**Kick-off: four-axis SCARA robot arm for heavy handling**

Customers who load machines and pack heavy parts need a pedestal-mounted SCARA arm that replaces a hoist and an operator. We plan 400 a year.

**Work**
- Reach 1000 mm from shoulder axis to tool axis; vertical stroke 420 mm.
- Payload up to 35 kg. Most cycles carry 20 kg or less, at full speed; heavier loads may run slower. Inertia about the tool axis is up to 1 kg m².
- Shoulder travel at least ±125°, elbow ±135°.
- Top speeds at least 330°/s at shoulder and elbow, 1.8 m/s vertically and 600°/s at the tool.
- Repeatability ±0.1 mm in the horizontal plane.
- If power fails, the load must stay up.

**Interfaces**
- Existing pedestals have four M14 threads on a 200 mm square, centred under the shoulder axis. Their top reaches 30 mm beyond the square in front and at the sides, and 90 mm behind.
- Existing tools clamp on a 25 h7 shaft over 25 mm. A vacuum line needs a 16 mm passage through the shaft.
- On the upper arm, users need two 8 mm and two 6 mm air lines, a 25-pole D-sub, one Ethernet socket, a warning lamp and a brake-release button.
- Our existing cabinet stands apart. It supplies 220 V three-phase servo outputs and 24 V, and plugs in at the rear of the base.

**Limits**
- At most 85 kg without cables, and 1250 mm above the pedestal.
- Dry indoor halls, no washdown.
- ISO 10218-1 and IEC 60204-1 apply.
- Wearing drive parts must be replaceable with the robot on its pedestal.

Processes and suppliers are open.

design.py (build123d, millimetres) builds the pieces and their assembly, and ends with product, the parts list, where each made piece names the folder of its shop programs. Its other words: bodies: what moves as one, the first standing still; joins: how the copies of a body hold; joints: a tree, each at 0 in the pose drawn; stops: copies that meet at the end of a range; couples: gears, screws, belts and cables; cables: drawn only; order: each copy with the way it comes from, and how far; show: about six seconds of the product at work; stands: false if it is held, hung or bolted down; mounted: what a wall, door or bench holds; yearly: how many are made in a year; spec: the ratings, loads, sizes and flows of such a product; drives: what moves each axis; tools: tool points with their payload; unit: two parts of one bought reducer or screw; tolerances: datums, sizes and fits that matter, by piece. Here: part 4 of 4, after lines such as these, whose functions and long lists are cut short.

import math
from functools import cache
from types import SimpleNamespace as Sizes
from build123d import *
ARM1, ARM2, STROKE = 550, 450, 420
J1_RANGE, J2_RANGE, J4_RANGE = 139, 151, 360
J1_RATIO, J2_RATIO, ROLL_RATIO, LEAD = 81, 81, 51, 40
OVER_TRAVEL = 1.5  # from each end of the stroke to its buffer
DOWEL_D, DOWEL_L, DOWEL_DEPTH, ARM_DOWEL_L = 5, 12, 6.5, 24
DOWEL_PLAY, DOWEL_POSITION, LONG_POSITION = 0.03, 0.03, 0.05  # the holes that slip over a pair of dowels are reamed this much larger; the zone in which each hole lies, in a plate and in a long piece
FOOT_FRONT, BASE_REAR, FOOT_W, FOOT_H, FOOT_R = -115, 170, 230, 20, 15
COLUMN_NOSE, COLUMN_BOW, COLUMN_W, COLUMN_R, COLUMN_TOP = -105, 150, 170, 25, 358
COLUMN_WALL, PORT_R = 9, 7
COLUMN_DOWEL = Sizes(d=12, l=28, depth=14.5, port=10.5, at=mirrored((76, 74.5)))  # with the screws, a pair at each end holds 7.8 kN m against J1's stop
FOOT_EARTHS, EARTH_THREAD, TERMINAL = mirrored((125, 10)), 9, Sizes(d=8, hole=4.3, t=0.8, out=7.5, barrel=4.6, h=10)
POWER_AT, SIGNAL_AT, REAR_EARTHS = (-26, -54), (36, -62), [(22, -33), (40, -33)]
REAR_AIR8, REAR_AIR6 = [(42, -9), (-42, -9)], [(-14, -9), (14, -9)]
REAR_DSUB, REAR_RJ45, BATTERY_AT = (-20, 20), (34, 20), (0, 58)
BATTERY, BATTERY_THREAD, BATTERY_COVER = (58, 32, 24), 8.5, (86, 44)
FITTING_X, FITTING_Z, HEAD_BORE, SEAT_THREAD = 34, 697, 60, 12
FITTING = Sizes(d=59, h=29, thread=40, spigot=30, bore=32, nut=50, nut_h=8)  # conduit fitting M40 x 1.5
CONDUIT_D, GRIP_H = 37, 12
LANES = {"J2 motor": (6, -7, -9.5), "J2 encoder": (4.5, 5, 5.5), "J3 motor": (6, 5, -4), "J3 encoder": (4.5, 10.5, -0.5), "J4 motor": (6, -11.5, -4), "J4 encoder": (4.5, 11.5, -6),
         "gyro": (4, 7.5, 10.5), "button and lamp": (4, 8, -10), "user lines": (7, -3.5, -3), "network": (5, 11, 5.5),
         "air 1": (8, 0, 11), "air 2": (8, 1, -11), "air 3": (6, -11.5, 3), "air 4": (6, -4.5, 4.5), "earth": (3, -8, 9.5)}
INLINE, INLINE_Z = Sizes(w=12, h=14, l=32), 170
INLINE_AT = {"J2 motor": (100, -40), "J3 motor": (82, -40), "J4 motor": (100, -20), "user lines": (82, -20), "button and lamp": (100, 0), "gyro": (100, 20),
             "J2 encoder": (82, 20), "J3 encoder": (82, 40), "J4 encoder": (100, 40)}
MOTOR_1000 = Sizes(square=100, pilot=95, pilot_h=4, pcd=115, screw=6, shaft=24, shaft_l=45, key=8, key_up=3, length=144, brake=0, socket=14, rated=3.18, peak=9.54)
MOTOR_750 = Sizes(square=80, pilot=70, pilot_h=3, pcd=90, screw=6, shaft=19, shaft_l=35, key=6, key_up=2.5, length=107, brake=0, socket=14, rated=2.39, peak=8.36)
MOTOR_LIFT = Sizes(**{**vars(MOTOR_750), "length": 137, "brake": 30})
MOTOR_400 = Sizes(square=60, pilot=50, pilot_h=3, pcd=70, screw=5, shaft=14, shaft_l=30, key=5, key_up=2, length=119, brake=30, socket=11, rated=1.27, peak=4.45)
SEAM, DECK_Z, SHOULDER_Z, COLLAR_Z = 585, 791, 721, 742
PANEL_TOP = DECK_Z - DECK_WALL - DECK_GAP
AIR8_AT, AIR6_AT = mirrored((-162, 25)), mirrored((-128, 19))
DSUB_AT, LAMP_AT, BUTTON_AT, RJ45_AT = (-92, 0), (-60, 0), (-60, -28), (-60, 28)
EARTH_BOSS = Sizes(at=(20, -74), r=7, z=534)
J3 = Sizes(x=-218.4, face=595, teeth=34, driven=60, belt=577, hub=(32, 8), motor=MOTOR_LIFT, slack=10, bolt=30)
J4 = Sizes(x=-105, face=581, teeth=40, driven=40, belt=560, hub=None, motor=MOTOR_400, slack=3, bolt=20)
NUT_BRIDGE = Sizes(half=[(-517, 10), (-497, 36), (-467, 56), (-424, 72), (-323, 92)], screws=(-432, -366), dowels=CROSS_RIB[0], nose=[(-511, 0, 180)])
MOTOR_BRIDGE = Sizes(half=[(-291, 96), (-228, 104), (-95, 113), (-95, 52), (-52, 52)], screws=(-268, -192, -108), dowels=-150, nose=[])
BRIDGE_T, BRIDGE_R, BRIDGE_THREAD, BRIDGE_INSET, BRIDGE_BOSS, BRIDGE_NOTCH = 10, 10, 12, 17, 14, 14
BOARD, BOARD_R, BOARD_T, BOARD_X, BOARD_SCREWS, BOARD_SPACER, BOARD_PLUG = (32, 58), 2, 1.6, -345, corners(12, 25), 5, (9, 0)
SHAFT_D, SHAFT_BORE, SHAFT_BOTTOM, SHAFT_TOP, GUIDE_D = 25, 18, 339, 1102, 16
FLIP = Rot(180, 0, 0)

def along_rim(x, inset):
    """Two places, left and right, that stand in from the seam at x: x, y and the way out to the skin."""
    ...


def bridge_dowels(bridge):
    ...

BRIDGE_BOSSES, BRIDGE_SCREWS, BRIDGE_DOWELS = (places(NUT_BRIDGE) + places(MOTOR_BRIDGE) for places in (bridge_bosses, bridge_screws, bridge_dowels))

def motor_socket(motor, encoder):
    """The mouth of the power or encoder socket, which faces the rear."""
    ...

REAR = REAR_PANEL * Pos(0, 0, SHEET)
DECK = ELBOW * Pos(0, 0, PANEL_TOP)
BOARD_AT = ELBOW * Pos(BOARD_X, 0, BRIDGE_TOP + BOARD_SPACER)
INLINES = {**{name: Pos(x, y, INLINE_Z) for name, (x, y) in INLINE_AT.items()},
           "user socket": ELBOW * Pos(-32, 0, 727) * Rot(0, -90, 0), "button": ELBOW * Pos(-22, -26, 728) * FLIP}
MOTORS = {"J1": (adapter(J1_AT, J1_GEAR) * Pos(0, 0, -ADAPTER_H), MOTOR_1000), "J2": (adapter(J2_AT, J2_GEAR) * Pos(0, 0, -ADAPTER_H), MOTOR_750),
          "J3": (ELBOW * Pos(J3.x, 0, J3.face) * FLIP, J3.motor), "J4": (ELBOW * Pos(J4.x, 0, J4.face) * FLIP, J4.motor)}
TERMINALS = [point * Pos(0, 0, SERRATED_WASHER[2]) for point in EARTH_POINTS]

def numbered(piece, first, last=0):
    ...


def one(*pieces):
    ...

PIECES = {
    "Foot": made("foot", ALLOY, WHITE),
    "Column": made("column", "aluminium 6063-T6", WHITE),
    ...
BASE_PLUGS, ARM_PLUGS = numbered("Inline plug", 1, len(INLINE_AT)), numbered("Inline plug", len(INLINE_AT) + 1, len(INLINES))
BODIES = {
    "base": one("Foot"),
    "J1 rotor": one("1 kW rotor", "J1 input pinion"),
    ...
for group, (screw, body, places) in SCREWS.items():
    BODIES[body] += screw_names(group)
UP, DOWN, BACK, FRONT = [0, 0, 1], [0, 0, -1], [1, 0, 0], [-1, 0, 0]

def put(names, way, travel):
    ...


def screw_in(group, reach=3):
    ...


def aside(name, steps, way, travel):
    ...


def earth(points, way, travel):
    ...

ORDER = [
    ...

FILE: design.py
    *aside("bracket", [put("Cable bracket-1", UP, 10),
                       *aside("fitting", [put("Conduit fitting-1, Cable grip-1", UP, 10), put("Fitting nut-1", DOWN, 35), put("Fitting seat-1", DOWN, 30), put("Fitting nut-2", DOWN, 15)], UP, 20),
                       screw_in("seat")], BACK, 250), put(numbered("Washer M6", 1, 4), BACK, 80), screw_in("bracket"),
    *(put([name for name, at in zip(BASE_PLUGS, INLINE_AT.values()) if at[0] == row], BACK, 100) for row in sorted({x for x, y in INLINE_AT.values()})),
    *aside("rear panel", [put("Rear panel-1", BACK, 10), put(numbered("Earth stud", 1, 2), BACK, 15),
                          put(one("Power socket", "Signal socket", "D-sub socket", "Network socket") + numbered("Air union 8", 1, 2) + numbered("Air union 6", 1, 2), BACK, 30),
                          put(numbered("Nut M16", 1, 2) + numbered("Nut M14", 1, 2), FRONT, 30), screw_in("power socket"), screw_in("signal socket"),
                          put(numbered("Jack post", 1, 2), BACK, 10), screw_in("rear network"),
                          *earth((1, 2), FRONT, 15), put(numbered("Nut M4", 1, 2), FRONT, 15)], BACK, 30), screw_in("rear panel"),
    *aside("battery", [put("Battery cover-1", BACK, 10), put("Battery-1", FRONT, 10), screw_in("battery")], BACK, 30), screw_in("battery cover"),
    # The cover passes over the upper tie plate; with the shaft run down it lifts off by 160 mm and rides up the conduit. The unplugged user panel passes edgewise through its opening.
    *aside("cover", [put("Cover-1", UP, 10), put(numbered("Cover lug", 1, 6), DOWN, 20), put(numbered("Insert", 1, 6), DOWN, 15)], UP, 530), screw_in("cover nose"), screw_in("cover"),
    put("Joint lid-1", UP, 15), screw_in("shoulder lid"), put("Joint lid-2", DOWN, 15), screw_in("elbow lid"),
    put("End cap-1", BACK, 15), screw_in("rear cap"), put("End cap-2", FRONT, 15), screw_in("front cap"),
]

# Electrics. The cabinet (230 V, 2 kVA) holds the mains breaker, the four servo drives and the two-channel stop circuit. A stop first brakes all axes under power (category 1), then removes torque
#   and drops both brakes; without power, relays short the J1 and J2 windings through resistors, so that neither arm coasts.
#   Motor rail, 220 V three-phase from each drive, by the power socket: J1 7.5 A (23 A peak, 4 x 1.5 mm2), J2 and J3 4.8 A (17 A peak, 4 x 0.75), J4 2.5 A (9 A peak, 4 x 0.5); each cable has an earth core.
#   24 V 2 A from the cabinet: J3 brake 0.5 A and J4 brake 0.3 A (each a pair in its motor's cable), lamp 20 mA; the brake button goes to a cabinet input.
#   5 V 1 A from the drives, by the signal socket: four encoders 0.15 A each and the gyro board 30 mA, each with an RS-485 pair.
#   3.6 V from the battery, by the signal socket's back, keeps the encoders' turn counts.
#   Earth, from the power socket: to a stud on the rear panel, from its second stud to the foot by a loop that lets the panel be laid aside, and from the foot by a core of its own to the chassis.
#   User services from panel to panel: 25 lines at 30 V 0.5 A, Cat 5e, two 8 mm and two 6 mm air tubes at 0.59 MPa.
#   The harness is made on the bench: each lead ends at both ends in a plug, a ring terminal or a push-in union, and both panels have their own short leads.
# The middle of the harness: body, x, z, and its heading from +x toward +z. The arch stands free between its fittings; it is listed on the inner arm, with which it swings
ARCH = [("base", FITTING_X, FITTING_Z + FITTING.h, 90), ("inner arm", -20, 962, 121), ("inner arm", -272, 1092, 180), ("inner arm", -497, 973, 236), ("outer arm", -ARM1, PANEL_TOP + FITTING.h, 270)]
TRUNK = [("base", 133, 262, 75), ("base", 166, 304, 45), ("base", 199, 362, 90), ("base", 200, 505, 90), ("base", 172, 560, 141), ("base", 120, 600, 141), ("base", 68, 632, 180),
         ("base", FITTING_X, 666, 90), *ARCH, ("outer arm", -ARM1, PANEL_TOP - FITTING.spigot, 270)]


def lane(route, out=0, y=0):
    turns = [(body, x, z, math.cos(math.radians(heading)), math.sin(math.radians(heading))) for body, x, z, heading in route]
    return [[body, [x - out * sin, y, z + out * cos], [cos, 0, sin]] for body, x, z, cos, sin in turns]


def leaving(body, place):
    return [body, list(place.position), list((place * FLIP).z_axis.direction)]


def entering(body, place):
    return [body, list(place.position), list(place.z_axis.direction)]


def rear(at, depth, across=(0, 0)):
    return leaving("base", REAR * Pos(*at, -depth) * Pos(*across))


def deck(at, depth):
    return entering("outer arm", DECK * Pos(*at, -depth))


def plug(joint, encoder):
    place, motor = MOTORS[joint]
    return entering("base" if joint == "J1" else "outer arm", place * motor_socket(motor, encoder))


def crimp(k):
    return TERMINALS[k - 1] * Pos(TERMINAL.out, 0, TERMINAL.h)


def via(x, y, z, way=FRONT):
    return ["outer arm", [x - ARM1, y, z], way]


def cable(d, finish, *through):
    return {"d": d, "finish": finish, "through": list(through)}


def inline(name, far):
    """The near or the far end of an in-line plug."""
    return entering("base" if name in INLINE_AT else "outer arm", INLINES[name] * Pos(0, 0, far * INLINE.l))


def base(x, y, z, way):
    return ["base", [x, y, z], way]


def harness(name, colour, start, *end):
    """From the rear panel up the column, through bracket and conduit, into the outer arm; an in-line plug parts the panel's own lead from it."""
    d, out, y = LANES[name]
    finish, trunk = f"{colour} plastic", lane(TRUNK, out, y)
    if name in INLINE_AT:
        x, y = INLINE_AT[name]
        return [cable(d, finish, start, base(x + 30, y, min(start[1][2], INLINE_Z - 30), FRONT), inline(name, False)), cable(d, finish, inline(name, True), *trunk, *end)]
    return [cable(d, finish, start, base(118 - out / 2, (start[1][1] + y) / 2, max(start[1][2] + 38, 165), UP), *trunk, *end)]


CABLES = [
    cable(CONDUIT_D, "#262626 plastic", *lane(ARCH)),
    cable(8, "orange plastic", rear(POWER_AT, 16, (0, -12)), base(90, -10, 75, [-0.9, 0.3, 0.3]), plug("J1", False)),
    cable(4.5, "green plastic", rear(SIGNAL_AT, 16, (0, -8)), base(90, 8, 62, [-0.9, -0.3, 0.2]), plug("J1", True)),
    cable(2.5, "yellow plastic", rear(POWER_AT, 16, (16, -4)), base(143, 2, 84, [0, 0.7, 0.7]), leaving("base", crimp(1))),
    cable(2.5, "yellow plastic", entering("base", crimp(2)), base(60, 55, 90, FRONT), base(20, 25, 50, [0, -0.8, -0.6]), base(95, -14, 48, BACK), leaving("base", crimp(3))),
    *harness("earth", "yellow", entering("base", crimp(5)), via(14, -26, 716, [0.15, -0.8, -0.6]), via(EARTH_BOSS.at[0] + TERMINAL.out, EARTH_BOSS.at[1], 630, DOWN), leaving("outer arm", crimp(4))),
    *(cable(1.5, f"{colour} plastic", rear(BATTERY_AT, BATTERY[2], (22, y)), base(140, 56 + y, 160, DOWN), base(140, 56 + y, 100, DOWN), entering("base", REAR * Pos(*SIGNAL_AT, -16) * Pos(9, y - 4)))
      for colour, y in (("red", 2), ("black", -2))),
    *harness("J2 motor", "orange", rear(POWER_AT, 16, (-12, 8)), plug("J2", False)),
    *harness("J2 encoder", "green", rear(SIGNAL_AT, 16, (-8, 0)), plug("J2", True)),
    *harness("J3 motor", "orange", rear(POWER_AT, 16, (-12, -3)), via(-40, -13, 716), via(-142, -13, 714), plug("J3", False)),
    *harness("J3 encoder", "green", rear(SIGNAL_AT, 16), via(-35, 11, 732), via(-100, 11, 738), via(-152, 11, 750), plug("J3", True)),
    *harness("J4 motor", "orange", rear(POWER_AT, 16, (4, 10)), via(-38, -6, 704), plug("J4", False)),
    *harness("J4 encoder", "green", rear(SIGNAL_AT, 16, (8, 3)), via(-42, 16, 722), plug("J4", True)),
    *harness("gyro", "grey", rear(SIGNAL_AT, 16, (0, 8)), via(-40, 34, 712), via(-140, 48, 695), via(-262, 50, 680), via(-325, 8, 650, DOWN),
             ["outer arm", list((BOARD_AT * Pos(*BOARD_PLUG, BOARD_T)).position), DOWN]),
    *harness("button and lamp", "grey", rear(SIGNAL_AT, 16, (-6, 7)), inline("button", False)),
    cable(4, "grey plastic", inline("button", True), via(-41, -28, 678), via(BUTTON_AT[0], BUTTON_AT[1] - 4, 705, UP), deck(BUTTON_AT, 18)),
    *(cable(1.5, f"{colour} plastic", leaving("outer arm", DECK * Pos(*BUTTON_AT, -18) * Pos(x, 0)), via(LAMP_AT[0] + x, -14, 752, [0, 1, 0]), deck((LAMP_AT[0] + x, LAMP_AT[1]), 20))
      for colour, x in (("red", 3), ("black", -3))),
    *harness("user lines", "black", rear(REAR_DSUB, 14), inline("user socket", False)),
    cable(LANES["user lines"][0], "black plastic", inline("user socket", True), deck(DSUB_AT, 14)),
    *harness("network", "blue", rear(REAR_RJ45, 14), via(-26, 18, 733), deck(RJ45_AT, 14)),
    *harness("air 1", "blue", rear(REAR_AIR8[0], 21), via(-45, 26, 714), via(-120, 27, 724), deck(AIR8_AT[0], 21)),
    *harness("air 2", "white", rear(REAR_AIR8[1], 21), via(-45, -21, 734), via(-120, -27, 726), deck(AIR8_AT[1], 21)),
    *harness("air 3", "blue", rear(REAR_AIR6[1], 21), via(-65, 19, 733), deck(AIR6_AT[0], 21)),
    *harness("air 4", "white", rear(REAR_AIR6[0], 21), via(-65, -13, 743), deck(AIR6_AT[1], 21)),
]


def hinge(name, on_body, moves, x, limit=0):
    return {"name": name, "type": "hinge", "on": on_body, "moves": moves, "at": [x, 0, SEAM], "axis": UP, **({"range": [-limit, limit]} if limit else {})}


REACH, GEAR_YIELD, SCREW_YIELD = ARM1 + ARM2, 0.75, 0.9
LIFT_UP, LIFT_DOWN = OVER_TRAVEL, -STROKE - OVER_TRAVEL
LIFT_PUSH = J3.driven / J3.teeth * 2 * math.pi / (LEAD / 1000) * SCREW_YIELD  # newtons for each N m of the motor


def dowelled(face, *pairs, zone=DOWEL_POSITION):
    """Each pair of dowel holes, given with a height in it, is cut in one set-up. The datums are the face that the piece seats on, and the first pair."""
    places = [[x, y, z] for points, z in pairs for x, y in points]
    return {"datums": [list(face), *places[:2]], "features": [{"at": at, "size": "H7", "position": zone, "ra": 0.8} for at in places]}


RIM_FACE, HALF_HOLE = (0, COLUMN_W / 2 - COLUMN_WALL / 4), COLUMN_DOWEL.depth / 2
NUT_FACE, MOTOR_FACE = (along_rim(bridge.dowels, BRIDGE_INSET - DOWEL_D)[0][:2] for bridge in (NUT_BRIDGE, MOTOR_BRIDGE))
TOLERANCES = {
    "Foot": dowelled((*RIM_FACE, FOOT_H), (COLUMN_DOWEL.at, FOOT_H - HALF_HOLE)),
    "Column": dowelled((*RIM_FACE, FOOT_H), (COLUMN_DOWEL.at, FOOT_H + HALF_HOLE), (COLUMN_DOWEL.at, COLUMN_TOP - HALF_HOLE), zone=LONG_POSITION),
    "Top plate": dowelled((*RIM_FACE, 0), (COLUMN_DOWEL.at, HALF_HOLE)),
    "Nut bridge": dowelled((*NUT_FACE, 0), (bridge_dowels(NUT_BRIDGE), BRIDGE_T / 2)),
    "Motor bridge": dowelled((*MOTOR_FACE, 0), (bridge_dowels(MOTOR_BRIDGE), BRIDGE_T / 2)),
    "Chassis": dowelled((*NUT_FACE, SEAM), (BRIDGE_DOWELS, SEAM - DOWEL_DEPTH / 2), zone=LONG_POSITION),
}


def drive(joint, size, motor, gain, speed, limit, **more):
    return {"joint": joint, "by": one(f"{size} motor housing", f"{size} rotor"), "rated": round(motor.rated * gain), "peak": min(round(motor.peak * gain), limit), "speed": speed, **more}


product = {
    "name": "Four-axis SCARA robot, 1000 mm reach, 35 kg",
    "yearly": 400,
    "pieces": PIECES,
    "bodies": BODIES,
    "joins": [*([f"Cover lug-{k}", "Cover-1", "glue"] for k in range(1, 7)),
              *([f"Insert-{k}", f"Cover lug-{k}", "press"] for k in range(1, 7)),  # knurled, and pressed in hot
              *([f"Tie bearing outer ring-{k}", f"Tie plate-{k}", "press"] for k in (1, 2)), ["Nose bearing inner ring-1", "Spline nut-1", "press"],
              *([f"Dowel-{k}", host, "press"] for k, host in enumerate(["Nose housing-1"] * 2 + ["Chassis-1"] * 4, 1)),
              *([f"Column dowel-{k}", host, "press"] for k, host in enumerate(["Foot-1"] * 2 + ["Column-1"] * 2, 1)),
              *([name, "Inner arm-1", "press"] for name in one("Shoulder boss", "Elbow boss") + numbered("Arm dowel", 1, 2)), *([f"Earth stud-{k}", "Rear panel-1", "press"] for k in (1, 2)),
              ["Peg bush-1", "Chassis-1", "glue"], ["Stop peg-1", "Peg bush-1", "glue"], ["Peg sleeve-1", "Stop peg-1", "glue"],
              *([f"Collar-{k}", "Tool shaft-1", "clamp"] for k in range(1, 7)), ["Buffer-1", "Spline nut-1", "glue"], ["Buffer-2", "Stop cap-1", "glue"],
              *([f"Stop pad-{k}", "Stop block-1", "glue"] for k in (1, 2)), ["Grommet-1", "Column-1", "glue"]],
    "joints": [
        hinge("J1", "base", "inner arm", 0, J1_RANGE),
        hinge("J2", "inner arm", "outer arm", -ARM1, J2_RANGE),
        {"name": "J3", "type": "slide", "on": "outer arm", "moves": "carriage", "at": [-REACH, 0, SEAM], "axis": UP, "range": [LIFT_DOWN, LIFT_UP]},  # buffer to buffer; the controller keeps to the stroke
        hinge("J4", "carriage", "tool", -REACH, J4_RANGE),
        hinge("J1 motor", "base", "J1 rotor", 0),
        hinge("J2 motor", "outer arm", "J2 rotor", -ARM1),
        hinge("screw nut", "outer arm", "screw nut", -REACH),
        hinge("J3 motor", "outer arm", "J3 rotor", J3.x - ARM1),
        hinge("spline nut", "outer arm", "J4 output", -REACH),
        hinge("J4 gear", "outer arm", "J4 input", -REACH),
        hinge("J4 motor", "outer arm", "J4 rotor", J4.x - ARM1),
    ],
    "stops": [{"joint": "J3", "at": LIFT_UP, "between": ["Collar-1", "Buffer-1"]}, {"joint": "J3", "at": LIFT_DOWN, "between": ["Collar-3", "Buffer-2"]}],
    "couples": [
        {"follows": "J1 motor", "drive": "J1", "ratio": J1_RATIO, "between": one("J1 input pinion", "J1 output carrier"), "unit": True},
        {"follows": "J2 motor", "drive": "J2", "ratio": J2_RATIO, "between": one("J2 input pinion", "J2 output carrier"), "unit": True},
        # The screw nut also turns with J4, one to one, so that rolling keeps the height; a couple has one drive only
        {"follows": "screw nut", "drive": "J3", "ratio": -360 / LEAD, "between": one("Screw nut", "Tool shaft"), "unit": True},
        {"follows": "J3 motor", "drive": "screw nut", "between": one("Lift pulley", "Nut pulley"), "belt": "Lift belt-1"},
        {"follows": "spline nut", "drive": "J4", "ratio": 1, "between": one("Spline nut", "Tool shaft"), "unit": True},
        {"follows": "J4 gear", "drive": "spline nut", "ratio": ROLL_RATIO, "between": one("J4 wave generator", "J4 circular spline"), "unit": True},
        {"follows": "J4 motor", "drive": "J4 gear", "between": one("Roll pulley", "Driven pulley"), "belt": "Roll belt-1"},
    ],
    "drives": [  # top speeds; above the rated 20 kg the controller lowers speed and acceleration to suit the payload, and with the shaft lowered it keeps the outward pull under 1100 N
        drive("J1", "1 kW", MOTOR_1000, J1_RATIO * GEAR_YIELD, 370, 1000),
        drive("J2", "750 W", MOTOR_750, J2_RATIO * GEAR_YIELD, 370, 610),
        drive("J3", "Lift", MOTOR_LIFT, LIFT_PUSH, 2100, 1900, brake=True, **{"with": "J4"}),
        drive("J4", "400 W", MOTOR_400, ROLL_RATIO * 0.65, 650, 125, brake=True),
    ],
    "tools": [{"on": "Tool shaft-1", "at": [-REACH, 0, SHAFT_BOTTOM], "payload_kg": 35}],
    "tolerances": TOLERANCES,
    "cables": CABLES,
    "order": ORDER,
    "show": [
        {"move": {"J1": -35, "J2": -55}, "seconds": 1},
        {"move": {"J3": -300}, "seconds": 0.7},
        {"move": {"J3": 0}, "seconds": 0.7},
        {"move": {"J1": 55, "J2": 95, "J4": 360}, "seconds": 1.5},
        {"move": {"J3": -300, "J4": 270}, "seconds": 0.7},
        {"move": {"J3": 0}, "seconds": 0.7},
        {"move": {"J1": 0, "J2": 0, "J4": 0}, "seconds": 1.1},
    ],
    "stands": False,
    "mounted": ["Foot-1"],
    "spec": {"grams": 74700, "mates": [["Foot-1", "holes 200"]], "loads": [{"on": "Tool shaft-1", "newtons": 345, "way": DOWN, "at": [-REACH, 0, SHAFT_BOTTOM]}]},
}
